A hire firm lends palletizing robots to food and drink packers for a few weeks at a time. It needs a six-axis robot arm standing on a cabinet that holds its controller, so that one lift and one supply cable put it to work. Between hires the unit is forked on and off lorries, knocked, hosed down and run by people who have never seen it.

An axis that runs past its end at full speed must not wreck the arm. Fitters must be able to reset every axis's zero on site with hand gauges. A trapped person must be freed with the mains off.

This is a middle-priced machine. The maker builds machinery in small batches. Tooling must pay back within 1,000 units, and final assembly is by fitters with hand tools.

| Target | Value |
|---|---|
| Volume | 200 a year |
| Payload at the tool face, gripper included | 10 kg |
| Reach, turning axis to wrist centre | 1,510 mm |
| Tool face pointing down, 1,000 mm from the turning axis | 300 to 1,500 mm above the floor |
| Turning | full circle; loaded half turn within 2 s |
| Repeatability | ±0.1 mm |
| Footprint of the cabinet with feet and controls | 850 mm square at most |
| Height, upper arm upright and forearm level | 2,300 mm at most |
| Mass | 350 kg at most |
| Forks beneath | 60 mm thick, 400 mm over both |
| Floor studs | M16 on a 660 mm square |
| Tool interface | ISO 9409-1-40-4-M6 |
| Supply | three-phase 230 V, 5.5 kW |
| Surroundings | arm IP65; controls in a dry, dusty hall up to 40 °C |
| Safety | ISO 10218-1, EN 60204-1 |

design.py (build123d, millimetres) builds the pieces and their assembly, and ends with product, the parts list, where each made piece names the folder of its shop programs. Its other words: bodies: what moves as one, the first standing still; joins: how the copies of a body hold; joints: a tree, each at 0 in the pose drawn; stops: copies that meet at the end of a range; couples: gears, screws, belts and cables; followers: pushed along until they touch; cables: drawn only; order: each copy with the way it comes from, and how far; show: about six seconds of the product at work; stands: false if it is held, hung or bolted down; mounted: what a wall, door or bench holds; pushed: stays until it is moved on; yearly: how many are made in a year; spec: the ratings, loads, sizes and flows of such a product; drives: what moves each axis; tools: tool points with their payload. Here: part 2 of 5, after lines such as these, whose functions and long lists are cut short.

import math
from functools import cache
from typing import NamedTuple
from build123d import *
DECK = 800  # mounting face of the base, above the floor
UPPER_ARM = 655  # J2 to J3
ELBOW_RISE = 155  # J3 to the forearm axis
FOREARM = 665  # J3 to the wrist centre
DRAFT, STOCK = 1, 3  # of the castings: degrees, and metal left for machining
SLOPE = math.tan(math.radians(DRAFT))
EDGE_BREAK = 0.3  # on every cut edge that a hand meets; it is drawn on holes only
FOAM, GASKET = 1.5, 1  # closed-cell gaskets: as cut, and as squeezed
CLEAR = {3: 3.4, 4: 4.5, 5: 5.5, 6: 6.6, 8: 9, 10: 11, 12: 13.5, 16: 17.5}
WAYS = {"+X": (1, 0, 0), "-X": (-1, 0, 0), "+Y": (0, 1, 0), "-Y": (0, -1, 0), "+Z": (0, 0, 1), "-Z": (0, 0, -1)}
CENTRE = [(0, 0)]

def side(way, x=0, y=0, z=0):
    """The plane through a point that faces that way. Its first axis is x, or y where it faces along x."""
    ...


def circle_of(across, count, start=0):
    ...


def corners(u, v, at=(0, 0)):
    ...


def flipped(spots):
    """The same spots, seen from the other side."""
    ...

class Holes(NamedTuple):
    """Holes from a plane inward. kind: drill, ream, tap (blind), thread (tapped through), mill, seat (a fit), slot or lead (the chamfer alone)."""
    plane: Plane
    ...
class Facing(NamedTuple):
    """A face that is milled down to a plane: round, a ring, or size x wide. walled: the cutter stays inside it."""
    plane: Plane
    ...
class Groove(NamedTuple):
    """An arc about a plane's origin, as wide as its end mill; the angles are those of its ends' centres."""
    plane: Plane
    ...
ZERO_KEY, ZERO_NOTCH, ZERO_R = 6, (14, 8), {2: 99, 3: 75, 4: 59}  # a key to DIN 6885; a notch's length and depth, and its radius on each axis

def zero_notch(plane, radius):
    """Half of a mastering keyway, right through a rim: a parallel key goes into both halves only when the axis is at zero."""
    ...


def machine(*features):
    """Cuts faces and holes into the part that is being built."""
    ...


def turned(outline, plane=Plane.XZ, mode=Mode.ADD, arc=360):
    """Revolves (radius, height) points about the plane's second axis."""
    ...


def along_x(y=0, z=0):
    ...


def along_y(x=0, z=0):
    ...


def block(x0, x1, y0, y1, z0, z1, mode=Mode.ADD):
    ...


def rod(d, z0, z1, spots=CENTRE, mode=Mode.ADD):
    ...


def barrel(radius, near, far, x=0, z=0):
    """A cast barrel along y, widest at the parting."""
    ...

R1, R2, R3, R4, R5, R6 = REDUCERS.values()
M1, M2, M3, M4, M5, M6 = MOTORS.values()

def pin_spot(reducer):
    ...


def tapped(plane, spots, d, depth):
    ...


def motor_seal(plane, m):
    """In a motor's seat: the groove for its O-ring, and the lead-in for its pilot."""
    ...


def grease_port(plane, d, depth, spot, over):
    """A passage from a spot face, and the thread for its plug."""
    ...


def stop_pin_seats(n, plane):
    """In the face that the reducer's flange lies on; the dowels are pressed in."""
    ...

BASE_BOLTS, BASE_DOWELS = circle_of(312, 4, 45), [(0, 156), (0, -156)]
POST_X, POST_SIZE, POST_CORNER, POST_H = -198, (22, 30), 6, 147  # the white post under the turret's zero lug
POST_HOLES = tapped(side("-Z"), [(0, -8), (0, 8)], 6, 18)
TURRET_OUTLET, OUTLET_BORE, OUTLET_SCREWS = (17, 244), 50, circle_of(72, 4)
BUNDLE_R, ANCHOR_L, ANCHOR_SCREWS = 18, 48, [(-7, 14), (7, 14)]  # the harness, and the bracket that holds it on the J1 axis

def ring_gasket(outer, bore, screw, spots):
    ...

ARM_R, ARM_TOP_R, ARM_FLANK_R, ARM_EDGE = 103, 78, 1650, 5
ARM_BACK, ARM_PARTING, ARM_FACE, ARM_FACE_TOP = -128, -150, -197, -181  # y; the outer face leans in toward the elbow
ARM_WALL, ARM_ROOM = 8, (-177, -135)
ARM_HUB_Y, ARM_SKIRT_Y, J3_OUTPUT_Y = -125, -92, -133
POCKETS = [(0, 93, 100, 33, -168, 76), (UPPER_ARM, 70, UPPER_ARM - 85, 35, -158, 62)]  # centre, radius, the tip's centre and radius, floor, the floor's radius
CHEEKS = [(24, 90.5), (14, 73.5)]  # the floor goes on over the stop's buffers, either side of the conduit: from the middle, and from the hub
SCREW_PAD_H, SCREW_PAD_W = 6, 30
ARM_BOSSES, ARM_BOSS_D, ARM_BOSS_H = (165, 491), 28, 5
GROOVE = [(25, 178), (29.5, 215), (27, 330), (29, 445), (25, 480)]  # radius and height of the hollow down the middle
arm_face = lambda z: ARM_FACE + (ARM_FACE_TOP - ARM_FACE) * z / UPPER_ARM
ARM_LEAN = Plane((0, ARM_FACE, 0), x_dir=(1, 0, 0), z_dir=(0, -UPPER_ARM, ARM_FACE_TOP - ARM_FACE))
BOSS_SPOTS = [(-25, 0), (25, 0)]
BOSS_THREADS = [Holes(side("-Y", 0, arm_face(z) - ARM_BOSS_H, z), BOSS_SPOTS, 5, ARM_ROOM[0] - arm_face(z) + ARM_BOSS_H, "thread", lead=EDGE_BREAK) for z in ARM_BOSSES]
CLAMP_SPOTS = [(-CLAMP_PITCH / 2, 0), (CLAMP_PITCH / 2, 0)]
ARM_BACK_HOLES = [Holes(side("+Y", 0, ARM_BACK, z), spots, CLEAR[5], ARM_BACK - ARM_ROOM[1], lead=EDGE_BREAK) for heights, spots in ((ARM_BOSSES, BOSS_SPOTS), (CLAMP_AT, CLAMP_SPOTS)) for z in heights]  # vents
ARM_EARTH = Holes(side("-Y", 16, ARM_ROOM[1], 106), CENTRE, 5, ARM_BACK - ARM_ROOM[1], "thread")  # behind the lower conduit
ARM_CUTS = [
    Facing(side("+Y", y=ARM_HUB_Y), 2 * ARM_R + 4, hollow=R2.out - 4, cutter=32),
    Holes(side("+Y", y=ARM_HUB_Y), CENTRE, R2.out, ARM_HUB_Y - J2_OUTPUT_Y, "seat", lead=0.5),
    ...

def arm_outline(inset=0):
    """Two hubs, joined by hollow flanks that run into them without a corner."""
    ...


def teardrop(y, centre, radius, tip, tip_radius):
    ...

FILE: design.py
@cache
def upper_arm_outside():
    with BuildPart() as arm:
        extrude(arm_outline(), amount=56, dir=(0, -1, 0), taper=DRAFT)
        extrude(arm_outline(), amount=ARM_BACK - ARM_PARTING, dir=(0, 1, 0), taper=DRAFT)
        split(bisect_by=ARM_LEAN, keep=Keep.BOTTOM)
        fillet(arm.faces().sort_by(Axis.Y)[0].edges(), ARM_EDGE)
        fillet(arm.faces().sort_by(Axis.Y)[-1].edges(), 2)
        turned([(0, ARM_BACK - 1), (ARM_R - 3, ARM_BACK - 1), (ARM_R - 3.3, ARM_HUB_Y + STOCK), (0, ARM_HUB_Y + STOCK)], along_y())
        turned([(0, ARM_BACK - 6), (ARM_TOP_R - 0.5, ARM_BACK - 6), (ARM_TOP_R - 1.3, ARM_SKIRT_Y + STOCK), (62, ARM_SKIRT_Y + STOCK), (58, ARM_BACK + 2), (0, ARM_BACK + 2)], along_y(0, UPPER_ARM))
        for z in ARM_BOSSES:
            with BuildSketch(side("-Y", 0, arm_face(z) + 2, z)):
                with Locations(*BOSS_SPOTS):
                    Circle(ARM_BOSS_D / 2 + 1)
            extrude(amount=ARM_BOSS_H + 2, taper=10)
        with BuildSketch(Plane(ARM_LEAN.offset(25).origin, x_dir=(1, 0, 0), z_dir=ARM_LEAN.z_dir)) as groove:
            with BuildLine():
                flank = Spline(*[(r - 0.3, z) for r, z in GROOVE])
                Polyline(flank @ 1, (0, GROOVE[-1][1]), (0, GROOVE[0][1]), flank @ 0)
            make_face()
        revolve(axis=Axis(ARM_LEAN.offset(25).origin, ARM_LEAN.y_dir), mode=Mode.SUBTRACT)
    return arm.part


@cache
def upper_arm_room():
    """The core: the hollow for the harness and the pocket at each hub."""
    with BuildPart() as room:
        extrude(arm_outline(ARM_WALL).moved(Pos(0, ARM_ROOM[1] - ARM_PARTING)), amount=ARM_ROOM[1] - ARM_ROOM[0], dir=(0, -1, 0))
        block(-120, 120, -220, -100, POCKETS[0][2], POCKETS[1][2], Mode.INTERSECT)
        for (centre, radius, tip, tip_radius, floor, floor_r), (channel, reach), reducer in zip(POCKETS, CHEEKS, (R2, R3)):
            with BuildPart() as pocket:
                extrude(teardrop(ARM_ROOM[1], centre, radius - 1, tip, tip_radius - 1), amount=85, taper=-DRAFT)
                turned([(0, -100), (floor_r + 2, -100), (floor_r, floor), (0, floor)], along_y(0, centre), Mode.SUBTRACT)
                way = math.copysign(1, tip - centre)
                block(-120, 120, floor, -100, centre - way * 120, centre + way * floor_r * 0.75, Mode.SUBTRACT)
                for s in (-1, 1):
                    block(s * channel, s * 120, floor, -100, centre, centre + way * reach, Mode.SUBTRACT)
                with BuildSketch(side("-Y", 0, floor + 1, centre)):
                    with Locations(*[(s * (reducer.out_spots[3][0] + 1), 0) for s in (-1, 1)]):
                        SlotCenterToCenter(2 * reducer.out_spots[5][1], SCREW_PAD_W, rotation=90)
                extrude(amount=SCREW_PAD_H + 1, taper=10, mode=Mode.SUBTRACT)
    return room.part


def make_upper_arm():
    with BuildPart() as arm:
        add(upper_arm_outside())
        add(upper_arm_room(), mode=Mode.SUBTRACT)
        machine(*BOSS_THREADS, *ARM_BACK_HOLES, ARM_EARTH, *ARM_CUTS)
    return arm.part


CONDUIT_D, CLAMP_SIZE = 36, (72, 41, 12)
CLAMP_DEPTH = CONDUIT_D - 1  # a saddle that squeezes the conduit against the arm's wall
CLAMP_THREADS = tapped(side("-Y", z=CLAMP_SIZE[2] / 2), CLAMP_SPOTS, 4, 11)


def make_conduit_clamp():
    with BuildPart() as clamp:
        with BuildSketch():
            Rectangle(*CLAMP_SIZE[:2], align=(Align.CENTER, Align.MIN))
            SlotOverall(2 * CLAMP_DEPTH, CONDUIT_D, rotation=90, mode=Mode.SUBTRACT)
        extrude(amount=CLAMP_SIZE[2])
        machine(CLAMP_THREADS)
    return clamp.part


# ---------------------------------------------------------------- elbow: from J3
ELBOW_R, ELBOW_FAR, ELBOW_ROOM = 80, 124, 68
J3_SEAT_Y, J3_WALL_Y, J3_MOTOR_Y = J3_OUTPUT_Y + R3.back, J3_OUTPUT_Y + R3.length + 4, -48
BOX_HALF, BOX_REAR, BOX_NOSE, BOX_WALL = 64, -90, 133, 7
BOX_ROWS = [(BOX_REAR - STOCK, BOX_HALF, 8), (45, BOX_HALF, 8), (105, BOX_HALF - 1, 44), (BOX_NOSE + STOCK, BOX_HALF - 2, 58)]  # x, half width, corner radius
NECK_HALF, NECK_FOOT, NECK_FRONT, NECK_ROOM, NECK_FLOOR, NECK_BLEND = 43, 10, 116, 33, 42, 6
NECK_SLOPE, NECK_CHIN_R = [(40, -30), (NECK_FRONT, 30)], 25  # x and z of its sloping front, and the radius above that
TOP_PADS, TOP_PAD_SIZE, TOP_PAD_H = (-49, 49), (16, 80), 10
ELBOW_OUTLET_X, ELBOW_OUTLET_Y, ELBOW_BOSS_D = 0, -72, 96
BELT_C = {4: 78, 5: 105}  # centres of the pulleys
BULKHEAD_X, BULKHEAD_T, BULKHEAD_HALF, J4_MOTOR_Z = -26, 12, 33, ELBOW_RISE - BELT_C[4]
J4_PLATE_SCREWS, J4_BEARING = corners(33, 14, (0, 10)), (35, 47, 7)  # 6807
REAR_SCREWS = [*corners(54.5, 54.5), (-34.5, 21 - ELBOW_RISE), (34.5, 21 - ELBOW_RISE)]  # y, z from the forearm axis
LID_SCREWS = circle_of(146, 4)
ON_J4 = lambda way, x: side(way, x, 0, ELBOW_RISE)
J3_INLET = grease_port(side("-X", 4 - ELBOW_R, J3_WALL_Y - 4), 6, 18, 11, 5)
ELBOW_CUTS = [
    Facing(side("-Y", y=J3_SEAT_Y), 2 * ELBOW_R + 4, hollow=R3.tail - 20),
    zero_notch(side("-Y", y=J3_SEAT_Y), ZERO_R[3]),
    Holes(side("-Y", y=J3_SEAT_Y), CENTRE, R3.tail, J3_WALL_Y - J3_SEAT_Y, "seat", lead=0.5, cored=M3.pilot - 8),
    Holes(side("-Y", y=J3_WALL_Y), CENTRE, M3.pilot, J3_MOTOR_Y - J3_WALL_Y + 1, "seat", cored=M3.pilot - 8),
    tapped(side("-Y", y=J3_SEAT_Y), R3.spots, 6, 17),
    stop_pin_seats(3, side("-Y", y=J3_SEAT_Y)),
    Holes(side("-Y", y=J3_WALL_Y), M3.spots, 6, J3_MOTOR_Y - J3_WALL_Y + STOCK, "thread"),
    Facing(side("-Y", ELBOW_OUTLET_X, ELBOW_OUTLET_Y, ELBOW_RISE), ELBOW_BOSS_D + 4, cutter=32),
    Holes(side("-Y", ELBOW_OUTLET_X, ELBOW_OUTLET_Y, ELBOW_RISE), CENTRE, OUTLET_BORE, 17, "mill", lead=1),
    tapped(side("-Y", ELBOW_OUTLET_X, ELBOW_OUTLET_Y, ELBOW_RISE), OUTLET_SCREWS, 4, 10),
    Facing(side("+Y", y=ELBOW_FAR), 2 * ELBOW_R + 4, hollow=2 * ELBOW_ROOM - 10),
    Facing(side("+Y", y=J3_MOTOR_Y), 2 * ELBOW_ROOM - 16, walled=True),
    *motor_seal(side("+Y", y=J3_MOTOR_Y), M3),
    tapped(side("+Y", y=ELBOW_FAR), LID_SCREWS, 4, 10),
    Facing(side("-X", BOX_REAR, 0, 114), 140, 224),
    Facing(ON_J4("-X", BULKHEAD_X), 92, 2 * BULKHEAD_HALF + 20, cutter=18, walled=True),
    Holes(ON_J4("-X", BULKHEAD_X), CENTRE, J4_BEARING[1] - 4, BULKHEAD_T + 1, "mill"),
    Holes(ON_J4("-X", BULKHEAD_X), CENTRE, J4_BEARING[1] + 0.03, J4_BEARING[2] + 0.5, "seat", lead=0.5, cored=J4_BEARING[1] - 4),  # the ring finds its own depth, and is bonded there
    Holes(ON_J4("-X", BULKHEAD_X), J4_PLATE_SCREWS, 5, BULKHEAD_T, "thread"),
    tapped(ON_J4("-X", BOX_REAR), flipped(REAR_SCREWS), 5, 12),
    *J3_INLET,
    Facing(ON_J4("+X", BOX_NOSE), 2 * BOX_HALF + 4, hollow=R4.tail - 20),
    Holes(ON_J4("+X", BOX_NOSE), CENTRE, R4.tail, R4.length - R4.back + 1, "seat", lead=0.5, cored=R4.tail - 8),
    tapped(ON_J4("+X", BOX_NOSE), R4.spots, R4.screw, 14),
    zero_notch(ON_J4("+X", BOX_NOSE), ZERO_R[4]),
    *[f for x in TOP_PADS for f in (Facing(side("+Z", x, 0, ELBOW_RISE + BOX_HALF + TOP_PAD_H), TOP_PAD_SIZE[0] + 6, TOP_PAD_SIZE[1] + 6, cutter=32),
                                    tapped(side("+Z", x, 0, ELBOW_RISE + BOX_HALF + TOP_PAD_H), [(0, -28), (0, 28)], 6, 10)._replace(lead=EDGE_BREAK))],
]


def box_section(x, half, corner):
    """A rounded square about the forearm axis; top and bottom fall away from the parting."""
    edge = half * (1 - SLOPE)
    with BuildSketch(ON_J4("+X", x)) as section:
        Polygon((0, half), (-half, edge), (-half, -edge), (0, -half), (half, -edge), (half, edge), align=None)
        fillet([v for v in section.vertices() if abs(v.X) > 1], corner)
    return section.sketch


@cache
def elbow_outside():
    with BuildPart() as elbow:
        loft([box_section(*row) for row in BOX_ROWS], ruled=True)
        with BuildPart() as neck:
            with BuildSketch(Plane.XZ) as outline:
                Polygon((BOX_REAR - STOCK - 3, NECK_FOOT), (-60, NECK_FOOT), *NECK_SLOPE, (NECK_FRONT, ELBOW_RISE - 20), (BOX_REAR - STOCK - 3, ELBOW_RISE - 20), align=None)
                fillet([v for v in outline.vertices() if v.Y == NECK_SLOPE[1][1]], NECK_CHIN_R)
            extrude(amount=NECK_HALF, both=True, taper=DRAFT)
            fillet(neck.faces().filter_by(Plane.XZ).edges().filter_by(lambda e: e.center().X > BOX_REAR and e.center().Z < 100), 5)
        barrel(ELBOW_R, J3_SEAT_Y - STOCK, ELBOW_FAR + STOCK)
        turned([(0, 4 - BOX_HALF), (ELBOW_BOSS_D / 2 + 2, 4 - BOX_HALF), (ELBOW_BOSS_D / 2 - 1, ELBOW_OUTLET_Y - STOCK), (0, ELBOW_OUTLET_Y - STOCK)], along_y(ELBOW_OUTLET_X, ELBOW_RISE))
        with BuildSketch(Plane.XZ):
            with Locations(*[(x, ELBOW_RISE + BOX_HALF - 4) for x in TOP_PADS]):
                Rectangle(TOP_PAD_SIZE[0] + 1, TOP_PAD_H + STOCK + 4, align=(Align.CENTER, Align.MIN))
        extrude(amount=TOP_PAD_SIZE[1] / 2, both=True, taper=DRAFT)
        for s in (-1, 1):  # the stock on both ends thins toward the sides, for draft
            for x, way in ((BOX_REAR - STOCK, -1), (BOX_NOSE + STOCK, 1)):
                split(bisect_by=Plane((x, 0, 0), z_dir=(way, s * SLOPE, 0)), keep=Keep.BOTTOM)
        on_barrel = lambda p: abs(math.hypot(p.X, p.Z) - ELBOW_R + abs(p.Y) * SLOPE) < 0.3 and abs(p.Y) < NECK_HALF + 1 and p.Z > 0
        under_box = lambda p: abs(abs(p.Y) - NECK_HALF) < 0.3 and ELBOW_R + NECK_BLEND < p.Z < ELBOW_RISE - 40
        fillet([e for e in elbow.edges() if any(all(lies(e @ t) for t in (0, 0.5, 1)) for lies in (on_barrel, under_box))], NECK_BLEND)
    return elbow.part


@cache
def elbow_room():
    mouth = BOX_HALF - 15
    with BuildPart() as room:
        loft([box_section(x, half - BOX_WALL, max(corner - BOX_WALL, 10)) for x, half, corner in ((BOX_REAR + 16, *BOX_ROWS[0][1:]), *BOX_ROWS[1:3])], ruled=True)
        with BuildSketch(ON_J4("-X", BOX_REAR + 17)):
            RectangleRounded(2 * mouth, 2 * mouth, 8)
        extrude(amount=50)
        with BuildSketch(side("-X", NECK_FRONT - 8, 0, NECK_FLOOR)):
            with Locations((0, -40)):
                RectangleRounded(2 * NECK_ROOM, 80, 5)
        extrude(amount=NECK_FRONT - 8 - BOX_REAR + 33)
        with BuildSketch(Plane.XZ) as chin:  # the core follows the neck's sloping front down to the barrel
            Polygon(*NECK_SLOPE, (NECK_FRONT, ELBOW_RISE / 2), (NECK_SLOPE[0][0], ELBOW_RISE / 2), align=None)
            offset(amount=-8, kind=Kind.INTERSECTION)
            fillet(chin.vertices().group_by(Axis.X)[-1].sort_by(Axis.Y)[0], NECK_CHIN_R - 8)
        extrude(amount=NECK_ROOM, both=True)
        block(BOX_REAR + 8, -50, -NECK_ROOM + 6, NECK_ROOM - 6, NECK_FLOOR - 16, NECK_FLOOR + 1)  # the J3 cable's way under the belt guard
        block(BULKHEAD_X, BULKHEAD_X + BULKHEAD_T, -70, 70, ELBOW_RISE - BULKHEAD_HALF, ELBOW_RISE + BULKHEAD_HALF, Mode.SUBTRACT)
        block(BULKHEAD_X - STOCK, BULKHEAD_X, -42, 42, ELBOW_RISE - BULKHEAD_HALF, ELBOW_RISE + BULKHEAD_HALF, Mode.SUBTRACT)
        turned([(0, 100), (R4.tail / 2 - STOCK, 100), (R4.tail / 2 - STOCK, BOX_NOSE + 30), (0, BOX_NOSE + 30)], along_x(0, ELBOW_RISE))
        turned([(0, J3_SEAT_Y - 30), (R3.tail / 2 - STOCK, J3_SEAT_Y - 30), (R3.tail / 2 - STOCK, J3_WALL_Y - STOCK), (M3.pilot / 2 - STOCK, J3_WALL_Y - STOCK), (M3.pilot / 2 - STOCK, J3_MOTOR_Y + STOCK),
                (ELBOW_ROOM - 10, J3_MOTOR_Y + STOCK), (ELBOW_ROOM - 9, J3_MOTOR_Y - 1), (ELBOW_ROOM + 3, J3_MOTOR_Y - 1), (ELBOW_ROOM + 3, ELBOW_FAR - 30), (ELBOW_ROOM, ELBOW_FAR - 16), (ELBOW_ROOM, ELBOW_FAR + 30), (0, ELBOW_FAR + 30)], along_y())
    return room.part


def make_elbow_housing():
    with BuildPart() as elbow:
        add(elbow_outside())
        add(elbow_room(), mode=Mode.SUBTRACT)
        machine(*ELBOW_CUTS)
    return elbow.part


LID_D, LID_T = 156, 5
LID_HOLES = Holes(side("+Z", z=LID_T), LID_SCREWS, CLEAR[4], LID_T, sink=(12, 2.5))


def make_elbow_lid():
    with BuildPart() as lid:
        rod(LID_D, 0, LID_T)
        machine(LID_HOLES)
    return lid.part


def make_lid_gasket():
    return ring_gasket(LID_D, 2 * ELBOW_ROOM, 4, LID_SCREWS)


REAR_T, REAR_HALF, REAR_TAIL = 4, 62, 42
SOCKET_AT, AIR_AT, SOCKET_PITCH = (-24, -22), (27, -22), 31  # y, and down from the forearm axis
REAR_HOLES = [Holes(side("+Z", z=REAR_T), flipped(REAR_SCREWS), CLEAR[5], REAR_T), Holes(side("+Z", z=REAR_T), [SOCKET_AT], 26, REAR_T),
              Holes(side("+Z", z=REAR_T), corners(SOCKET_PITCH / 2, SOCKET_PITCH / 2, SOCKET_AT), 3, REAR_T, "thread"), Holes(side("+Z", z=REAR_T), [AIR_AT], 12.5, REAR_T)]


def rear_outline():
    """A T that hangs toward +y."""
    foot = ELBOW_RISE - NECK_FOOT - 2
    with BuildSketch() as outline:
        Rectangle(2 * REAR_HALF, 2 * REAR_HALF)
        Rectangle(2 * REAR_TAIL, foot, align=(Align.CENTER, Align.MIN))
        fillet(outline.vertices(), 7)
    return outline.sketch


def make_rear_plate():
    with BuildPart() as plate:
        extrude(rear_outline(), amount=REAR_T)
        machine(*REAR_HOLES)
    return plate.part


def make_rear_gasket():
    with BuildPart() as gasket:
        extrude(rear_outline(), amount=FOAM)
        with BuildSketch():
            RectangleRounded(98, 98, 8)
            RectangleRounded(2 * NECK_ROOM, ELBOW_RISE - NECK_FLOOR, 5, align=(Align.CENTER, Align.MIN))
        extrude(amount=FOAM, mode=Mode.SUBTRACT)
        rod(CLEAR[5], 0, FOAM, flipped(REAR_SCREWS), Mode.SUBTRACT)
    return gasket.part


# ---------------------------------------------------------------- J4 drive
class Pulley(NamedTuple):
    """HTD 3M, finish-bored with a keyway. Only a motor's pulley has flanges, so that the belt slides onto the other."""
    teeth: int
    bore: float
    key: float
    hub: float = 0
    hub_l: float = 0
    flanged: bool = False

    @property
    def pitch_r(self):
        return self.teeth * BELT_PITCH / (2 * math.pi)


BELT_PITCH, BELT_W, BELT_TRAVEL, PULLEY_W = 3, 9, 3, 14
PULLEYS = {"Large pulley": Pulley(50, M4.shaft, M4.key, 30, 8, True), "Hollow shaft pulley": Pulley(50, J4_BEARING[0], 4, 43, 12),
           "Pulley": Pulley(40, M5.shaft, M5.key, 30, 11, True), "Plain pulley": Pulley(40, 10, 3)}
J4_MOTOR_PULLEY, J4_PULLEY, J5_MOTOR_PULLEY, J5_PULLEY = PULLEYS.values()
J4_PLATE_T, J4_PULLEY_X = 4, BULKHEAD_X - J4_PULLEY.hub_l - PULLEY_W / 2
J4_OUTPUT_X = BOX_NOSE + R4.back

J4_INPUT_L, J4_INPUT_BORE, J4_INPUT_D, J4_INPUT_SCREWS = 55.5, 29, 52, circle_of(45, 6)
J4_INPUT_X = J4_OUTPUT_X - J4_INPUT_L
CIRCLIP_GROOVE, CIRCLIP_T, CIRCLIP_AT = (33, 1.6), 1.5, J4_INPUT_X - J4_PULLEY_X + PULLEY_W / 2  # DIN 471, 35 x 1.5
SHAFT_BORE, SHAFT_FLANGE_T, SHAFT_L = 26, 6, CIRCLIP_AT + 4.5
SHAFT_SHOULDER, SHAFT_SEAT, PULLEY_SEAT = J4_INPUT_X - BULKHEAD_X - J4_BEARING[2], J4_BEARING[0] + 0.01, J4_BEARING[0] - 0.02  # k5 and g6
SHAFT_OUTSIDE = [(28, -2), (28, SHAFT_FLANGE_T), (18.75, SHAFT_FLANGE_T), (18.75, SHAFT_SHOULDER), (SHAFT_SEAT / 2, SHAFT_SHOULDER), (SHAFT_SEAT / 2, SHAFT_SHOULDER + J4_BEARING[2]),
                 (PULLEY_SEAT / 2, SHAFT_SHOULDER + J4_BEARING[2] + 1), (PULLEY_SEAT / 2, SHAFT_L - 0.5), (PULLEY_SEAT / 2 - 0.5, SHAFT_L)]
SHAFT_HOLES = Holes(side("+Z", z=SHAFT_FLANGE_T), J4_INPUT_SCREWS, CLEAR[3], SHAFT_FLANGE_T)
KEY_L = 16  # DIN 6885 A, 4 x 4
SHAFT_KEYWAY = Holes(Plane((J4_BEARING[0] / 2, 0, CIRCLIP_AT - 12), x_dir=(0, 0, 1), z_dir=(1, 0, 0)), CENTRE, J4_PULLEY.key, 2.5, "slot", slide=KEY_L - J4_PULLEY.key)
# The guard stands between the belt and the cables, and carries the guide tube's rear end and, under a tie on its roof, the plugs of J4 to J6
INLINE_D, INLINE_L, INLINE_WAIST = 12, 42, (10, 4)  # a mated pair of in-line plugs; its waist, across and wide, takes the tie
SPACER_L, GUARD_T, GUARD_BORE, ROOF_W, ROOF_Z, ROOF_L = 30, 2, 28, 3 * INLINE_D, 36.5, 30
GUARD_X = BULKHEAD_X - J4_PLATE_T - SPACER_L
GUIDE_D, GUIDE_WALL, GUIDE_SET_BACK, BUSH_D, BUSH_L = 24, 1, 1, 34, 26
GUIDE_L = J4_OUTPUT_X + 2 + BUSH_L - GUARD_X + GUIDE_SET_BACK


def make_j4_motor_plate():
    with BuildPart() as plate:
        with BuildSketch() as outline:
            Rectangle(82, 64)
            Rectangle(M4.size + 2, BELT_C[4] + M4.size / 2 + 1, align=(Align.CENTER, Align.MIN))
            fillet(outline.vertices(), 4)
            SlotCenterToCenter(BELT_TRAVEL, J4_PULLEY.hub + 2, rotation=90, mode=Mode.SUBTRACT)
            with Locations(*J4_PLATE_SCREWS):
                SlotCenterToCenter(BELT_TRAVEL, CLEAR[5], rotation=90, mode=Mode.SUBTRACT)
            with Locations((0, BELT_C[4])):
                Circle(M4.pilot / 2 + 0.15, mode=Mode.SUBTRACT)
                with Locations(*M4.spots):
                    Circle(CLEAR[4] / 2, mode=Mode.SUBTRACT)
        extrude(amount=J4_PLATE_T)
    return plate.part


def make_j4_shaft():
    with BuildPart() as shaft:
        turned([(SHAFT_BORE / 2, 0), (J4_INPUT_D / 2, 0), (J4_INPUT_D / 2, -2), *SHAFT_OUTSIDE, (SHAFT_BORE / 2, SHAFT_L)])
        root, end = CIRCLIP_GROOVE[0] / 2, CIRCLIP_AT + CIRCLIP_GROOVE[1]
        turned([(root, CIRCLIP_AT), (root + 2, CIRCLIP_AT), (root + 2, end), (root, end)], mode=Mode.SUBTRACT)
        machine(SHAFT_HOLES, SHAFT_KEYWAY)
    return shaft.part


def guard_outline():
    """The guard's flat part; its roof is folded from the tongue at the top."""
    half = J4_PULLEY.pitch_r + 3
    with BuildSketch() as outline:
        with Locations((0, -BELT_C[4] / 2)):
            SlotCenterToCenter(BELT_C[4], 2 * round(half), rotation=90)
        with Locations((0, -10)):
            RectangleRounded(78, 40, 6)
        Rectangle(ROOF_W, ROOF_Z - 2 * GUARD_T, align=(Align.CENTER, Align.MIN))
        Circle(GUARD_BORE / 2, mode=Mode.SUBTRACT)
        with Locations(*flipped(J4_PLATE_SCREWS)):
            Circle(CLEAR[5] / 2, mode=Mode.SUBTRACT)
    return outline.sketch


def make_belt_guard():
    with BuildPart() as guard:
        fold(GUARD_ROOF)
        block(-ROOF_W, ROOF_W, -ROOF_Z, GUARD_BORE / 2 + 1, 0, GUARD_T, Mode.SUBTRACT)
        extrude(guard_outline(), amount=GUARD_T)
    return guard.part


# Captive between the tube's end and the guard; its lip keeps the cables off the tube's edge
TUBE_BUSH_OUTSIDE = [(16, -2), (16, 0), (GUARD_BORE / 2 - 0.05, 0), (GUARD_BORE / 2 - 0.05, 4.5)]
TUBE_BUSH_MOUTH = [(12.7, 4.5), (11, 3.5), (10.5, 2.5), (10.5, GUIDE_SET_BACK + 0.2)]
TUBE_BUSH_SEAT = [(GUIDE_D / 2 + 0.6, -2), (GUIDE_D / 2 + 0.1, -1.5), (GUIDE_D / 2 + 0.1, GUIDE_SET_BACK + 0.2)]


def make_tube_bush():
    with BuildPart() as bush:
        turned([*TUBE_BUSH_OUTSIDE, *TUBE_BUSH_MOUTH, *TUBE_BUSH_SEAT[::-1]])
    return bush.part


def make_guide_tube():
    with BuildPart() as tube:
        rod(GUIDE_D, 0, GUIDE_L)
        rod(GUIDE_D - 2 * GUIDE_WALL, 0, GUIDE_L, mode=Mode.SUBTRACT)
    return tube.part


BUSH_FIT, BUSH_SEAT = BUSH_D + 0.07, 10  # pressed in
BUSH_OUTSIDE = [(BUSH_FIT / 2, 0), (BUSH_FIT / 2, BUSH_SEAT - 1), (BUSH_D / 2 - 0.5, BUSH_SEAT), (15, BUSH_SEAT), (15, BUSH_L)]
BUSH_BORE = GUIDE_D + 0.1  # room for the glue


def make_guide_bush():
    with BuildPart() as bush:
        turned([(BUSH_BORE / 2, 0), *BUSH_OUTSIDE, (BUSH_BORE / 2, BUSH_L)])
    return bush.part


# ---------------------------------------------------------------- forearm: from the J4 output face, along x
COLLAR_R, COLLAR_REAR, COLLAR_FRONT, TUBE_START, TUBE_R, TUBE_END_R, NOSE_R = 61, -17.5, 18, 41, 49.5, 47.5, 50.5
WRIST_FACE_X = -162  # from the wrist centre
FOREARM_L = FOREARM + WRIST_FACE_X - J4_OUTPUT_X
FLUTE_END, FLUTE_R, FLUTE_ROWS = FOREARM_L - 13, 7.5, [(0, 0), (70, 0), (294, 18.5)]  # back from the end, and out toward the side
WRIST_SCREWS, WRIST_PILOT = corners(35, 21), 62
FOREARM_WALL, FOREARM_WEB, WRIST_DOWEL = 6, 12, [(0, 41)]
PRESSURE_RING = (55, 36, 4)  # steel under the heads of the J4 output screws
RING_HOLES = Holes(side("+Z", z=PRESSURE_RING[2]), R4.out_spots, CLEAR[R4.out_screw], PRESSURE_RING[2])
HYBRID_D, GRIP_T, GRIP_SEAT, GRIP_HOLES = 8, 6, 10.5, [(17, 0), (-8, -11)]  # the wrist's cables, and the rubber that holds them
FOREARM_CUTS = [
    Facing(side("-X", COLLAR_REAR), 2 * COLLAR_R + 4, hollow=R4.flange - 20),
    zero_notch(side("-X", COLLAR_REAR), ZERO_R[4]),
    Holes(side("-X", COLLAR_REAR), CENTRE, R4.flange + 2, 11.5, "mill", cored=R4.flange - 8),
    Holes(side("-X", COLLAR_REAR + 11.5), CENTRE, R4.body + 3, 3, "mill", cored=BUSH_D - 8),
    Holes(side("-X", -3), CENTRE, R4.out, 3, "seat", lead=0.5, cored=BUSH_D - 8),
    Holes(side("-X"), CENTRE, BUSH_D, FOREARM_WEB + 3, "seat", lead=0.5, cored=BUSH_D - 8),
    Holes(side("-X"), R4.out_spots, CLEAR[R4.out_screw], FOREARM_WEB + 3),
    Holes(side("-X"), pin_spot(R4), R4.dowel[2] - 0.03, 5, "ream"),  # the dowel is pressed in here, and slips into the reducer
    FOREARM_BACK_FACE := Facing(side("+X", FOREARM_WEB), 56, over=3, cutter=32, walled=True),
    Facing(side("+X", FOREARM_L), 2 * NOSE_R + 4, hollow=44),
    Holes(side("+X", FOREARM_L), CENTRE, WRIST_PILOT, GRIP_SEAT, "seat", lead=0.5, cored=54),
    Holes(side("+X", FOREARM_L), WRIST_DOWEL, 4, 6, "ream"),
    Holes(side("+X", FOREARM_L), WRIST_SCREWS, CLEAR[6], FOREARM_L - FLUTE_END + 1),
]


def flutes(grow=0):
    """Four flutes that deepen toward the wrist, where they end at its screws."""
    r, flare = FLUTE_R + grow, math.radians(12)
    with BuildPart() as cut:
        for y, z in WRIST_SCREWS:
            s = math.copysign(1, y)
            for back, out in FLUTE_ROWS:
                with BuildSketch(side("+X", FLUTE_END + grow - back, y + s * out, z)):
                    with BuildLine():
                        u, v = -s * r * math.sin(flare), r * math.cos(flare)
                        ThreePointArc((u, v), (-s * r, 0), (u, -v))
                        Polyline((u, -v), (u + s * 30, -v - 30 * math.tan(flare)), (u + s * 30, v + 30 * math.tan(flare)), (u, v))
                    make_face()
            loft(ruled=True)
    return cut.part


@cache
def forearm_outside():
    with BuildPart() as arm:
        turned([(0, COLLAR_REAR - STOCK - 3), (COLLAR_R, COLLAR_REAR - STOCK - 3), (COLLAR_R, COLLAR_FRONT), (TUBE_R, TUBE_START), (TUBE_END_R, FLUTE_END - 22), (NOSE_R, FLUTE_END - 8), (NOSE_R, FOREARM_L + STOCK + 3), (0, FOREARM_L + STOCK + 3)], along_x())
        fillet(arm.edges().filter_by(GeomType.CIRCLE).filter_by(lambda e: 0 < e.center().X < FLUTE_END), 12)
        add(flutes(), mode=Mode.SUBTRACT)
        for s in (-1, 1):
            for x, way in ((COLLAR_REAR - STOCK, -1), (FOREARM_L + STOCK, 1)):
                split(bisect_by=Plane((x, 0, 0), z_dir=(way, s * SLOPE, 0)), keep=Keep.BOTTOM)
    return arm.part


@cache
def forearm_room():
    with BuildPart() as room:
        turned([(0, COLLAR_REAR - 30), (R4.flange / 2 - STOCK, COLLAR_REAR - 30), (R4.flange / 2 - STOCK, COLLAR_REAR + 7), (BUSH_D / 2 - STOCK, COLLAR_REAR + 10), (BUSH_D / 2 - STOCK, FOREARM_WEB + 2), (27, FOREARM_WEB + 2), (30, FOREARM_WEB - 1),
                (COLLAR_R - 12, FOREARM_WEB - 1), (COLLAR_R - 9, COLLAR_FRONT - 2), (TUBE_R - FOREARM_WALL, TUBE_START - 4), (TUBE_END_R - FOREARM_WALL, FLUTE_END - 14), (28, FLUTE_END + 2), (28, FOREARM_L + 30), (0, FOREARM_L + 30)], along_x())
        add(flutes(FOREARM_WALL - 1), mode=Mode.SUBTRACT)
    return room.part


def make_forearm():
    with BuildPart() as arm:
        add(forearm_outside())
        add(forearm_room(), mode=Mode.SUBTRACT)
        machine(*FOREARM_CUTS)
    return arm.part


def make_pressure_ring():
    outer, bore, thick = PRESSURE_RING
    with BuildPart() as ring:
        rod(outer, 0, thick)
        rod(bore, 0, thick, mode=Mode.SUBTRACT)
        machine(RING_HOLES)
    return ring.part


def make_cable_grip(seat, spots, d):
    """A rubber disc, slit so that it goes over cables that have their plugs; its seat closes it on them."""
    with BuildPart() as grip:
        with BuildSketch():
            Circle(seat / 2 + 0.3)
            for u, v in spots:
                with Locations((u, v)):
                    Circle(d / 2 - 0.2, mode=Mode.SUBTRACT)
                    Rectangle(seat, 1, math.degrees(math.atan2(v, u)), (Align.MIN, Align.CENTER), Mode.SUBTRACT)
        extrude(amount=GRIP_T)
    return grip.part


# ---------------------------------------------------------------- wrist: from its centre
OVAL_R, OVAL_HALF, OVAL_EDGE, FORK_HALF, FORK_ROOT_R = 51.5, 85, 8, 38.5, 48
BODY_X, BODY_Y, BODY_TOP, BODY_FOOT, BODY_CROWN, BODY_EDGE = 38, 37, 46, -88, 22, 5  # the tilting body
J5_MOTOR_X, J5_MOTOR_Y, J5_OUTPUT_Y = -BELT_C[5], -55, 2 - BODY_Y
POCKET_R, POCKET_WAIST, POCKET_Y = 40, 34, R5.front - J5_OUTPUT_Y
J5_PULLEY_Y, J5_BEARING, J5_BEARING_Y = -77, (50, 65, 7), 45  # 6810
J5_ZERO_PIN, CLIP_AT, CLIP_REACH = (0, 36.5), (-BELT_C[5] / 2, 14), 11  # a 4 mm pin goes through the cheek into the body at J5's zero; the clip of J6's plug
COVER_R, COVER_T = 46, 4
COVER_SCREWS = [*corners(28, 40.5), (-96, 0), (96, 0)]  # from the middle of the oval
ON_OVAL = lambda way, y: side(way, J5_MOTOR_X / 2, y)
WRIST_CUTS = [
    *[f for way, s in (("-Y", -1), ("+Y", 1)) for f in (
        Facing(ON_OVAL(way, s * OVAL_HALF), BELT_C[5] + 2 * OVAL_R + 4, 2 * OVAL_R + 4),
        Holes(side(way, y=s * OVAL_HALF), [(0, 0), (J5_MOTOR_X, 0)], 2 * POCKET_R, OVAL_HALF - POCKET_Y, "mill", cored=42),
        tapped(ON_OVAL(way, s * OVAL_HALF), COVER_SCREWS, 3, 8))],
    Holes(side("-Y", J5_MOTOR_X, -POCKET_Y), CENTRE, M5.pilot + 0.2, POCKET_Y + J5_MOTOR_Y + STOCK, "slot", slide=BELT_TRAVEL),
    J5_MOTOR_SLOTS := Holes(side("-Y", J5_MOTOR_X, -POCKET_Y), M5.spots, 5, POCKET_Y + J5_MOTOR_Y + 0.3, "slot", slide=BELT_TRAVEL),
    Holes(side("-Y", J5_MOTOR_X, -OVAL_HALF), M5.spots, 14, OVAL_HALF - POCKET_Y, "slot", slide=BELT_TRAVEL),  # room for their washers
    Holes(side("-Y", y=-POCKET_Y), CENTRE, R5.body, POCKET_Y - FORK_HALF + 1, "seat", lead=0.5, cored=52),
    tapped(side("-Y", y=-POCKET_Y), R5.spots, 4, 11),
    Facing(side("+Y", J5_MOTOR_X, J5_MOTOR_Y), 2 * POCKET_R, over=STOCK, cutter=32, walled=True),
    Holes(side("+Y", y=POCKET_Y), CENTRE, J5_BEARING[1] - 4, POCKET_Y - FORK_HALF + 1, "mill", cored=52),
    Holes(side("+Y", y=POCKET_Y), CENTRE, J5_BEARING[1] + 0.02, POCKET_Y - J5_BEARING_Y + 1, "seat", lead=0.5, cored=J5_BEARING[1] - 4),  # the outer ring floats
    J5_ZERO_HOLE := Holes(side("+Y", y=POCKET_Y), [J5_ZERO_PIN], 4, POCKET_Y - FORK_HALF + 1, "ream"),
    tapped(side("+Y", y=POCKET_Y), [J5_ZERO_PIN], 5, 7),  # a set screw shuts it
    CLIP_THREAD := tapped(side("+Y", y=POCKET_Y + STOCK), [CLIP_AT], 4, 11),
    Facing(side("-X", WRIST_FACE_X - 4), 2 * NOSE_R + 4, hollow=30, over=STOCK + 1),
    Facing(side("-X", WRIST_FACE_X), 2 * NOSE_R + 12, hollow=WRIST_PILOT - 0.03, over=4, cutter=18, walled=True),
    tapped(side("-X", WRIST_FACE_X), WRIST_SCREWS, 6, 14),
    Holes(side("-X", WRIST_FACE_X), flipped(WRIST_DOWEL), 3.97, 5, "ream"),
]


@cache
def wrist_outside():
    with BuildPart() as wrist:
        with BuildSketch(ON_OVAL("-Y", 0)):
            SlotCenterToCenter(BELT_C[5], 2 * OVAL_R)
        extrude(amount=OVAL_HALF + STOCK, both=True, taper=DRAFT)
        fillet(wrist.faces().filter_by(Plane.XZ).edges(), OVAL_EDGE)
        turned([(0, WRIST_FACE_X - 10), (NOSE_R - 0.5, WRIST_FACE_X - 10), (NOSE_R - 0.5, J5_MOTOR_X - 4), (0, J5_MOTOR_X - 4)], along_x())
        for s in (-1, 1):
            split(bisect_by=Plane((WRIST_FACE_X - 4 - STOCK, 0, 0), z_dir=(-1, s * SLOPE, 0)), keep=Keep.BOTTOM)
    return wrist.part


def pocket_outline(plane, radius):
    with BuildSketch(plane) as outline:
        with Locations((-BELT_C[5] / 2, 0), (BELT_C[5] / 2, 0)):
            Circle(radius)
        Rectangle(BELT_C[5], 2 * POCKET_WAIST)
    return outline.sketch


@cache
def wrist_room():
    """The core: fork, belt and cable pockets, the J5 motor's place and the way to the forearm."""
    with BuildPart() as room:
        with BuildSketch(Plane.XZ):
            with Locations((J5_MOTOR_X + 12, 0)):
                Rectangle(BELT_C[5] + 65, 150, align=(Align.MIN, Align.CENTER))
            with Locations((J5_MOTOR_X, 0)):
                Circle(FORK_ROOT_R + 2, mode=Mode.SUBTRACT)
        extrude(amount=FORK_HALF, both=True)
        for way, s in (("-Y", -1), ("+Y", 1)):
            extrude(pocket_outline(ON_OVAL(way, s * (POCKET_Y + STOCK)), POCKET_R - 2), amount=45)
        turned([(0, -70), (27, -70), (27, 70), (0, 70)], along_y())
        turned([(0, -70), (22, -70), (22, J5_MOTOR_Y + STOCK), (POCKET_R + 1, J5_MOTOR_Y + STOCK), (POCKET_R + 1, POCKET_Y + 1), (POCKET_R - 2, POCKET_Y + 1), (POCKET_R - 2, OVAL_HALF + 25), (0, OVAL_HALF + 25)], along_y(J5_MOTOR_X))
        turned([(0, WRIST_FACE_X - 35), (24, WRIST_FACE_X - 35), (24, J5_MOTOR_X), (0, J5_MOTOR_X)], along_x())
    return room.part


def make_wrist_housing():
    with BuildPart() as wrist:
        add(wrist_outside())
        add(wrist_room(), mode=Mode.SUBTRACT)
        machine(*WRIST_CUTS)
    return wrist.part


COVER_HOLES = Holes(side("+Z", z=COVER_T), COVER_SCREWS, CLEAR[3], COVER_T, sink=(7, 2))
# Each counterbore runs out through the cover's rim
COVER_NOTCHES = [Facing(Plane(Vector(u, v, COVER_T - COVER_HOLES.sink[1]) + 4 * out, x_dir=out, z_dir=(0, 0, 1)), 13, COVER_HOLES.sink[0], over=COVER_HOLES.sink[1], cutter=6, walled=True)
                 for u, v in COVER_SCREWS for out in [(Vector(0, v) if v else Vector(u, 0)).normalized()]]


def make_wrist_cover():
    with BuildPart() as cover:
        with BuildSketch():
            SlotCenterToCenter(BELT_C[5], 2 * COVER_R + 1)
        extrude(amount=COVER_T)
        machine(COVER_HOLES, *COVER_NOTCHES)
    return cover.part


def make_wrist_gasket():
    with BuildPart() as gasket:
        with BuildSketch():
            SlotCenterToCenter(BELT_C[5], 2 * COVER_R + 1)
        extrude(amount=FOAM)
        extrude(pocket_outline(Plane.XY, POCKET_R), amount=FOAM, mode=Mode.SUBTRACT)
        rod(CLEAR[3], 0, FOAM, COVER_SCREWS, Mode.SUBTRACT)
    return gasket.part


BODY_ROOM, TRUNNION_PILOT, TRUNNION_SCREWS, BODY_WEB_Y = 55, 35, circle_of(43, 4, 45), -28
BODY_RECESS = (30, 15, 1)  # at the foot of each side
BODY_CUTS = [
    Holes(side("-Z", z=BODY_FOOT), CENTRE, BODY_ROOM, BODY_TOP - BODY_FOOT - 6, "mill", cored=50),
    Holes(side("-Z", z=BODY_FOOT), CENTRE, R6.tail, R6.length - R6.back + 1, "seat", lead=0.5, cored=BODY_ROOM),
    tapped(side("-Z", z=BODY_FOOT), R6.spots, 3, 10),
    Holes(side("+Y", y=BODY_Y), CENTRE, TRUNNION_PILOT, BODY_Y - BODY_WEB_Y, "seat", lead=0.5),
    tapped(side("+Y", y=BODY_Y), TRUNNION_SCREWS, 3, 8),
    Holes(side("-Y", y=-BODY_Y), CENTRE, R5.out, BODY_Y + J5_OUTPUT_Y, "seat", lead=0.5),
    Holes(side("-Y", y=J5_OUTPUT_Y), R5.out_spots, CLEAR[R5.out_screw], BODY_WEB_Y - J5_OUTPUT_Y + 3),
    Holes(side("-Y", y=J5_OUTPUT_Y), pin_spot(R5), R5.dowel[2] - 0.03, 4.5, "ream"),  # the dowel is pressed in here, against an anvil in the trunnion's seat
    Holes(side("+Y", y=BODY_Y), [J5_ZERO_PIN], 4, 5, "ream"),
    *[Facing(side(way, 0, s * (BODY_Y - BODY_RECESS[2]), BODY_FOOT), BODY_RECESS[0], 2 * BODY_RECESS[1], over=BODY_RECESS[2], cutter=10, walled=True) for way, s in (("-Y", -1), ("+Y", 1))],
]


def tilting_body_outline(foot=BODY_FOOT):
    with BuildSketch(Plane.XZ) as outline:
        Polygon((-BODY_X, foot), (BODY_X, foot), (BODY_X, BODY_TOP), (-BODY_X, BODY_TOP), align=None)
        fillet(outline.vertices().group_by(Axis.Y)[-1], BODY_CROWN)
    return outline.sketch


def make_tilting_body():
    with BuildPart() as body:
        extrude(tilting_body_outline(), amount=BODY_Y, both=True)
        fillet([e for f in body.faces().filter_by(Plane.XZ) for e in f.edges() if e.center().Z > BODY_FOOT + 1], BODY_EDGE)
        machine(*BODY_CUTS)
    return body.part


TRUNNION_BORE, TRUNNION_L = 26, J5_BEARING_Y + J5_BEARING[2] - BODY_Y  # the bearing is pressed on against the collar
TRUNNION_OUTSIDE = [(TRUNNION_PILOT / 2 - 0.5, -3), (TRUNNION_PILOT / 2 - 0.01, -2.5), (TRUNNION_PILOT / 2 - 0.01, 0), (24.5, 0), (25.005, 0.5), (25.005, TRUNNION_L), (27, TRUNNION_L), (27, TRUNNION_L + 4)]
TRUNNION_HOLES = Holes(side("+Z", z=TRUNNION_L + 4), TRUNNION_SCREWS, CLEAR[3], TRUNNION_L + 4)
TRUNNION_JACKS = Holes(TRUNNION_HOLES.plane, circle_of(43, 2), 4, TRUNNION_HOLES.depth, "thread")  # two screws here push it out, with its bearing


def make_trunnion():
    with BuildPart() as trunnion:
        turned([(TRUNNION_BORE / 2, -3), *TRUNNION_OUTSIDE, (TRUNNION_BORE / 2, TRUNNION_L + 4)])
        machine(TRUNNION_HOLES, TRUNNION_JACKS)
    return trunnion.part


# J6's two thin leads wind like a clock spring between this spool and the pocket's wall, never tighter than 8 diameters.
# They enter it by a curved slot, which holds them, and turn into the trunnion over a rounded mouth
FLEX_D, FLEX_HOLES = 3, [(2.5, 0), (-2.5, 0)]
SPOOL_R, SPOOL_L, SPOOL_CUP, SPOOL_BORE, SPOOL_MOUTH, SPOOL_SPIGOT = 22.5, 28, (18, 16), 18, 8, 8  # the cup: its radius and its floor
SPOOL_SPIGOT_END = [(TRUNNION_BORE / 2 - 0.5, -SPOOL_SPIGOT), (TRUNNION_BORE / 2 + 0.04, 0.5 - SPOOL_SPIGOT), (TRUNNION_BORE / 2 + 0.04, 0), (18, 0), (18, 3.5), (31, 3.5)]  # pressed in
SPOOL_HUB = [(31, 6), (SPOOL_R, 6), (SPOOL_R, SPOOL_L - 0.5), (SPOOL_R - 0.5, SPOOL_L)]
SPOOL_SLOT = Groove(side("+Z", 0, 12.5, SPOOL_L), 12.5, FLEX_D + 1, SPOOL_L - SPOOL_CUP[1], -15, 90)


def make_cable_spool():
    cup_r, floor = SPOOL_CUP
    with BuildPart() as spool:
        turned([(SPOOL_BORE / 2, -SPOOL_SPIGOT), *SPOOL_SPIGOT_END, *SPOOL_HUB, (cup_r, SPOOL_L), (cup_r, floor), (SPOOL_BORE / 2, floor)])
        fillet(spool.edges().filter_by(GeomType.CIRCLE).group_by(SortBy.RADIUS)[0].sort_by(Axis.Z)[-1], SPOOL_MOUTH)
        machine(SPOOL_SLOT)
    return spool.part


# The tool face follows ISO 9409-1-40-4-M6: pilots of 50 h8 and 25 H7, four M6 and a 6 H7 dowel hole on 40
# A spigot of 6 mm clears the screws' heads. A gauge in the dowel hole, laid against the body's front, sets J6's zero.
TOOL_D, TOOL_T, TOOL_PILOT, TOOL_PILOT_H, TOOL_RECESS, TOOL_RECESS_H, TOOL_SEAT = 53, 15, 50, 5, 25, 10.5, 1.5
TOOL_OUTSIDE = [(TOOL_D / 2, 0), (TOOL_D / 2, TOOL_T - TOOL_PILOT_H), (TOOL_PILOT / 2 - 0.01, TOOL_T - TOOL_PILOT_H), (TOOL_PILOT / 2 - 0.01, TOOL_T - 0.5), (TOOL_PILOT / 2 - 0.5, TOOL_T)]
TOOL_HOLES = [Holes(side("+Z", z=TOOL_T), circle_of(40, 4, 45), 6, TOOL_T, "thread"), Holes(side("+Z", z=TOOL_T), [(20, 0)], 6, TOOL_T, "ream"),
              Holes(side("+Z", z=TOOL_T - TOOL_RECESS_H), R6.out_spots, CLEAR[R6.out_screw], TOOL_T - TOOL_RECESS_H), Holes(side("-Z", z=TOOL_SEAT), pin_spot(R6), R6.dowel[2] - 0.02, TOOL_T - TOOL_RECESS_H - TOOL_SEAT + 0.5, "ream")]


def make_tool_flange():
    with BuildPart() as flange:
        turned([(0, 0), *TOOL_OUTSIDE, (0, TOOL_T)])
        machine(Holes(side("+Z", z=TOOL_T), CENTRE, TOOL_RECESS, TOOL_RECESS_H, lead=0.5), Holes(side("-Z"), CENTRE, R6.out, TOOL_SEAT, lead=0.3), *TOOL_HOLES)
    return flange.part


# ---------------------------------------------------------------- pedestal
HALF, TUBE, TUBE_WALL, TUBE_CORNER, TOP_T, CLEAR_BELOW = 275, 40, 4, 4, 14, 100
INSIDE, POST_AT = HALF - TUBE, HALF - TUBE / 2
FOOT, FOOT_PLATE_T, FOOT_R, FOOT_AT, ANCHOR_AT = 145, 12, 15, 302, 330
GUSSET, GUSSET_T = (88, 86), 8
POST_L = DECK - TOP_T - FOOT_PLATE_T
BAY_Z = (CLEAR_BELOW + DECK - TOP_T) / 2  # middle of the four openings
OPENING_H, PANEL_GAP, PANEL_FOAM = DECK - TOP_T - CLEAR_BELOW - 2 * TUBE, 2, 3  # the gap lies all round each tray, for the welded frame's scatter
PANEL_H, SHEET, PANEL_DEPTH = OPENING_H - 2 * PANEL_GAP, 1.5, 22
PANEL_FIX, PLATE_FIX = (15, (-280, -35, 285)), (33, (-200, 0, 200))  # from the outside, and heights
PANEL_HALF, FIX_HOLE = INSIDE - PANEL_GAP, 5
PACKING = (10, 590)  # a strip fills the gap at each post; it is picked from 0.5 to 4 thick, as the opening measures
PIVOT_X, PIVOT_IN, PIVOT_BUSH, PIVOT_SCREW_L = 221, 10, (8, 6.2, 6), 45
POST_FIXINGS = [Holes(side(way, *at, BAY_Z - FOOT_PLATE_T), [(inset - TUBE / 2, up * z) for inset, heights in (PANEL_FIX, PLATE_FIX) for z in heights], 4, TUBE_WALL, "thread")
                for way, at, up in (("+X", (TUBE / 2, 0), 1), ("+Y", (0, TUBE / 2), -1))]
PIVOT_HOLE = Holes(side("+Z", PIVOT_X, PIVOT_IN - TUBE / 2, TUBE / 2), CENTRE, 6, TUBE, "thread")  # through both walls


def tube_section(plane):
    with BuildSketch(plane) as section:
        RectangleRounded(TUBE, TUBE, TUBE_CORNER)
        Rectangle(TUBE - 2 * TUBE_WALL, TUBE - 2 * TUBE_WALL, mode=Mode.SUBTRACT)
    return section.sketch


def make_post():
    with BuildPart() as post:
        extrude(tube_section(Plane.XY), amount=POST_L)
        machine(*POST_FIXINGS)
    return post.part


def make_rail():
    with BuildPart() as rail:
        extrude(tube_section(Plane.YZ), amount=INSIDE, both=True)
    return rail.part


def make_door_rail():
    with BuildPart() as rail:
        extrude(tube_section(Plane.YZ), amount=INSIDE, both=True)
        machine(PIVOT_HOLE)
    return rail.part


# The plate and the four top rails are welded first, as a deck 55 high that goes on the mill, and the arm's seat is faced down to TOP_T.
# The deck is then bolted seat down to the welding table and joined to the posts, by short seams at its corners only.
TOP_BLANK = 15
ON_TOP, TOP_BAND = side("+Z", z=TOP_BLANK), Facing(side("+Z", z=TOP_T), 2 * HALF + 80, 400, over=TOP_BLANK - TOP_T, cutter=80, walled=True)
TOP_HOLES = [Holes(ON_TOP, BASE_BOLTS, CLEAR[16], TOP_BLANK), Holes(ON_TOP, [(POST_X + u, v) for u, v in POST_HOLES.spots], CLEAR[6], TOP_BLANK), Holes(ON_TOP, BASE_DOWELS, 9.97, TOP_BLANK, "ream"),
             EYE_THREADS := Holes(ON_TOP, corners(POST_AT, POST_AT), 10, TOP_BLANK, "thread")]


def make_top_plate():
    with BuildPart() as plate:
        with BuildSketch():
            RectangleRounded(2 * HALF, 2 * HALF, TUBE_CORNER)
            Circle(50, mode=Mode.SUBTRACT)  # for the harness
        extrude(amount=TOP_BLANK)
        machine(*TOP_HOLES, TOP_BAND)
    return plate.part


def make_foot():
    with BuildPart() as foot:
        with BuildSketch():
            RectangleRounded(FOOT, FOOT, FOOT_R)
            with Locations((FOOT_AT - ANCHOR_AT, FOOT_AT - ANCHOR_AT)):
                Circle(9, mode=Mode.SUBTRACT)  # M16 anchor
        extrude(amount=FOOT_PLATE_T)
    return foot.part


def make_gusset():
    with BuildPart() as gusset:
        with BuildSketch():
            Polygon((0, 0), (GUSSET[0], 0), (GUSSET[0], 3), (3, GUSSET[1]), (0, GUSSET[1]), align=None)
        extrude(amount=GUSSET_T)
    return gusset.part


FLOOR_HALF, FLOOR_T, GLAND_PLATE_T = 246, 4, 2
SUPPLY_ANCHOR_AT = (-195, -111)  # a bracket for the site's supply cable
ENTRY_AT, ENTRY, ENTRY_LAP = (0, -130), (200, 110), 16  # way in for the cables of the line and the gripper
entry_fixings = lambda at=(0, 0): corners((ENTRY[0] + ENTRY_LAP) / 2, (ENTRY[1] + ENTRY_LAP) / 2, at)
BRACKET_FOOT, BRACKET_FIX = 28, [(-45, 0), (45, 0)]  # the connector bracket's screws
RESISTOR, RESISTOR_AT, TAB = (30, 140, 60), (190, -90), 6  # the braking resistor lies on the steel floor, away from the drives
RELEASE_BATTERY, RELEASE_BATTERY_AT = (90, 110, 80), (-160, 0)  # feeds the brake release, with or without the mains
module_fixings = lambda size, at=(0, 0): [(at[0], at[1] + s * (size[1] / 2 + TAB)) for s in (-1, 1)]
FLOOR_HOLES = Holes(side("+Z", z=FLOOR_T), [*entry_fixings(ENTRY_AT), *[(SUPPLY_ANCHOR_AT[0] + u, SUPPLY_ANCHOR_AT[1] + v) for u, v in ANCHOR_SCREWS],
                                            *[(BUNDLE_R + BRACKET_FOOT, u) for u, _ in BRACKET_FIX], *module_fixings(RESISTOR, RESISTOR_AT),
                                            *module_fixings(RELEASE_BATTERY, RELEASE_BATTERY_AT)], 4, FLOOR_T, "thread")


def make_floor():
    with BuildPart() as floor:
        with BuildSketch():
            Rectangle(2 * FLOOR_HALF, 2 * (INSIDE - 20))
            Rectangle(2 * (INSIDE - 20), 2 * FLOOR_HALF)
            Rectangle(2 * (INSIDE - 1), 2 * (INSIDE - 1))  # close to the posts; a bead of sealant fills the rest
            with Locations(ENTRY_AT):
                RectangleRounded(*ENTRY, 8, mode=Mode.SUBTRACT)
        extrude(amount=FLOOR_T)
        machine(FLOOR_HOLES)
    return floor.part


def make_gland_plate():
    with BuildPart() as plate:
        with BuildSketch():
            RectangleRounded(*[size + 2 * ENTRY_LAP for size in ENTRY], 6)
        extrude(amount=GLAND_PLATE_T)
        rod(CLEAR[4], 0, GLAND_PLATE_T, entry_fixings(), Mode.SUBTRACT)
    return plate.part


class Tray(NamedTuple):
    """A sheet on z = 0, wide x high outside, with flanges folded up; the inner radius is one thickness."""
    wide: float
    high: float
    t: float
    flanges: dict  # side: height
    holes: list = ()

    def half(self, way):
        return (self.wide if way[1] == "X" else self.high) / 2

    def flat(self, way):
        return self.half(way) - 2 * self.t * (way in self.flanges)


def fold(tray):
    t = tray.t
    block(-tray.flat("-X"), tray.flat("+X"), -tray.flat("-Y"), tray.flat("+Y"), 0, t)
    for way, height in tray.flanges.items():
        out = Vector(WAYS[way])
        plane = Plane((0, 0, 0), x_dir=out, z_dir=out.cross(Vector(0, 0, 1)))
        with BuildSketch(plane) as section:
            with Locations((tray.flat(way), 2 * t)):
                Circle(2 * t)
                Circle(t, mode=Mode.SUBTRACT)
                Rectangle(2 * t, 2 * t, align=(Align.MIN, Align.MAX), mode=Mode.INTERSECT)
            with Locations((tray.half(way), 2 * t)):
                Rectangle(t, height - 2 * t, align=(Align.MAX, Align.MIN))
        extrude(section.sketch, amount=tray.flat("+Y" if way[1] == "X" else "+X"), both=True)
    machine(*tray.holes)


def side_fixings(z, heights, t):
    """Holes through both upright flanges, from the inside."""
    return [Holes(side(way, s * (PANEL_HALF - t), 0, z), [(v, 0) for v in heights], FIX_HOLE, t) for way, s in (("-X", 1), ("+X", -1))]


def through(spots, d, t=SHEET, kind="drill"):
    return Holes(side("+Z", z=t), spots, d, t, kind)


PANEL_FIXINGS = side_fixings(*PANEL_FIX, SHEET)
PLAIN_PANEL = Tray(2 * PANEL_HALF, PANEL_H, SHEET, dict.fromkeys(("+X", "-X", "+Y", "-Y"), PANEL_DEPTH), PANEL_FIXINGS)
# The brake release stands outside on the far panel, beside the arm's work and in sight of it: x of the product, and height above the middle of the opening
RELEASE_AT, RELEASE_BOX, RELEASE_FIX, RELEASE_WAY = (55, 255), (170, 74, 62), corners(70, 25), 20
FAR_PANEL = PLAIN_PANEL._replace(holes=[*PANEL_FIXINGS, through([RELEASE_AT], RELEASE_WAY + 0.5), RELEASE_HOLES := through([(RELEASE_AT[0] + u, RELEASE_AT[1] + v) for u, v in RELEASE_FIX], CLEAR[4])])
# On the control panel: y of the product, and height above the middle of the opening
STOP_AT, RESET_AT, START_AT, ISOLATOR_AT = (174, 246), (106, 222), (106, 170), (175, 170)  # all above 600 from the floor
VENTS_AT, VENT, FAN_PITCH, MAINS_AT, MAINS_D = [(112, -121), (-112, -121)], 149, 105, (-136, -253), 36
CLINCH = {3: (4.2, 4.2), 4: (5.4, 7.9), 5: (6.4, 8.7)}  # standoff and nuts: the hole, and across
VENT_HOOD, VENT_HOOD_RIM, VENT_HOOD_T = (79, 88, 70), 13, 1  # half its width, from the vent's middle down to its open foot, and deep
VENT_HOOD_SPOTS = corners(85.5, 55)
VENT_HOOD_FIX = [(x + u, y + v) for x, y in VENTS_AT for u, v in VENT_HOOD_SPOTS]
PENDANT_AT, PENDANT_LEAD_AT = (-84, 192), (-84, 118)
HANGER_W, HANGER_HALF = 110, 40  # the pendant's slot takes it with 27 mm to spare each side
HANGER_FIX = [(PENDANT_AT[0] + s * HANGER_HALF, PENDANT_AT[1] + 62) for s in (-1, 1)]
ISOLATOR_FIX = corners(24, 24, ISOLATOR_AT)
CONTROL_PANEL = PLAIN_PANEL._replace(holes=[
    *PANEL_FIXINGS, through([STOP_AT, RESET_AT, START_AT], 22.3), through([ISOLATOR_AT], 13), through(ISOLATOR_FIX, CLEAR[4]), through(VENTS_AT, 116),
    through([s for at in VENTS_AT for s in corners(FAN_PITCH / 2, FAN_PITCH / 2, at)], CLEAR[4]), through([MAINS_AT], MAINS_D - 4), through(corners(17, 17, MAINS_AT), CLEAR[3]),
    through(VENT_HOOD_FIX, CLINCH[4][0]), through(HANGER_FIX, CLEAR[5]), through([PENDANT_LEAD_AT], 16.2)])
DOOR_GAP, DOOR_DEPTH, LATCH_AT, LATCH_FIX = 3, 20, (184, -34), [(0, 24), (0, 50)]
DOOR_H = OPENING_H - 2 * DOOR_GAP

DOOR = Tray(2 * (INSIDE - DOOR_GAP), DOOR_H, SHEET, dict.fromkeys(("+X", "-X", "+Y", "-Y"), DOOR_DEPTH), [
    *[Holes(side(way, -PIVOT_X, s * DOOR_H / 2, PIVOT_IN), CENTRE, PIVOT_BUSH[0] + 0.3, SHEET) for way, s in (("+Y", 1), ("-Y", -1))],
    through([LATCH_AT], 19.2), LATCH_HOLES := through([(LATCH_AT[0] + u, LATCH_AT[1] + v) for u, v in LATCH_FIX], CLEAR[4])])
STOP_W, STOP_T = 20, 2  # the door's stop
DOOR_STOP = Tray(STOP_W, 460, STOP_T, {"-X": 20}, [through([(PLATE_FIX[0] - DOOR_DEPTH - STOP_W / 2, v) for v in PLATE_FIX[1]], FIX_HOLE, STOP_T)])
GUARD_ROOF = Tray(ROOF_W, 2 * ROOF_Z, GUARD_T, {"+Y": ROOF_L})
ANCHOR = Tray(28, ANCHOR_L, 2, {"-Y": 62}, [through(ANCHOR_SCREWS, CLEAR[4], 2)])
HANGER_D = 48
HANGER = Tray(HANGER_W, HANGER_D, 2, {"-Y": 34, "+Y": 14}, [Holes(side("-Y", 0, -HANGER_D / 2, 24), [(-HANGER_HALF, 0), (HANGER_HALF, 0)], CLINCH[5][0], 2)])
DOOR_EARTH_AT, PANEL_EARTH_AT, PLAIN_EARTH_AT, FLOOR_EARTH_AT = (-180, -190), (12, -240), (60, -270), (60, 150)  # studs on the inner faces

# The controller on its mounting plate: x of the product, and height above the middle of the opening
PLATE_Y, PLATE_T = 252, 2.5
MODULES = {"Power module": ((70, 190, 160), [(-140, 132)]), "Servo module": ((70, 190, 160), [(-62, 132), (16, 132), (94, 132)]), "Robot controller": ((66, 190, 140), [(172, 132)]),
           "24 V supply": ((40, 115, 110), [(-160, -62), (-110, -62)]), "Mains filter": ((55, 120, 80), [(150, -62)])}
BRAKE_BOARD, BRAKE_BOARD_AT, BATTERY_BOARD, BOARD_T, BOARD_INSET, STANDOFF = (130, 120), (5, -62), (100, 50), 1.6, 5, 10
DIN_L, DIN_AT, EARTH_AT, EARTH_L, EARTH_PITCH = 380, (0, -192), (-20, -258), 220, 12
EARTH_WAYS = ["terminals", "supply 1", "supply 2", "power module", "control panel", "drive 1", "far panel", "frame", "drive 2", "arm", "door", "front panel", "drive 3", "filter", "resistor", "spare"]  # one wire a screw
earth_way = lambda name: (EARTH_WAYS.index(name) - (len(EARTH_WAYS) - 1) / 2) * EARTH_PITCH
DIN_UNITS = {"Terminal block": ((40, 50, 42), [-145]), "Circuit breaker": ((54, 82, 70), [-90]), "Contactor": ((45, 78, 88), [-30, 20]), "Safety relay": ((45, 98, 112), [75]),
             "Safety terminals": ((60, 50, 42), [135])}
board_fixings = lambda size, at=(0, 0): corners(size[0] / 2 - BOARD_INSET, size[1] / 2 - BOARD_INSET, at)
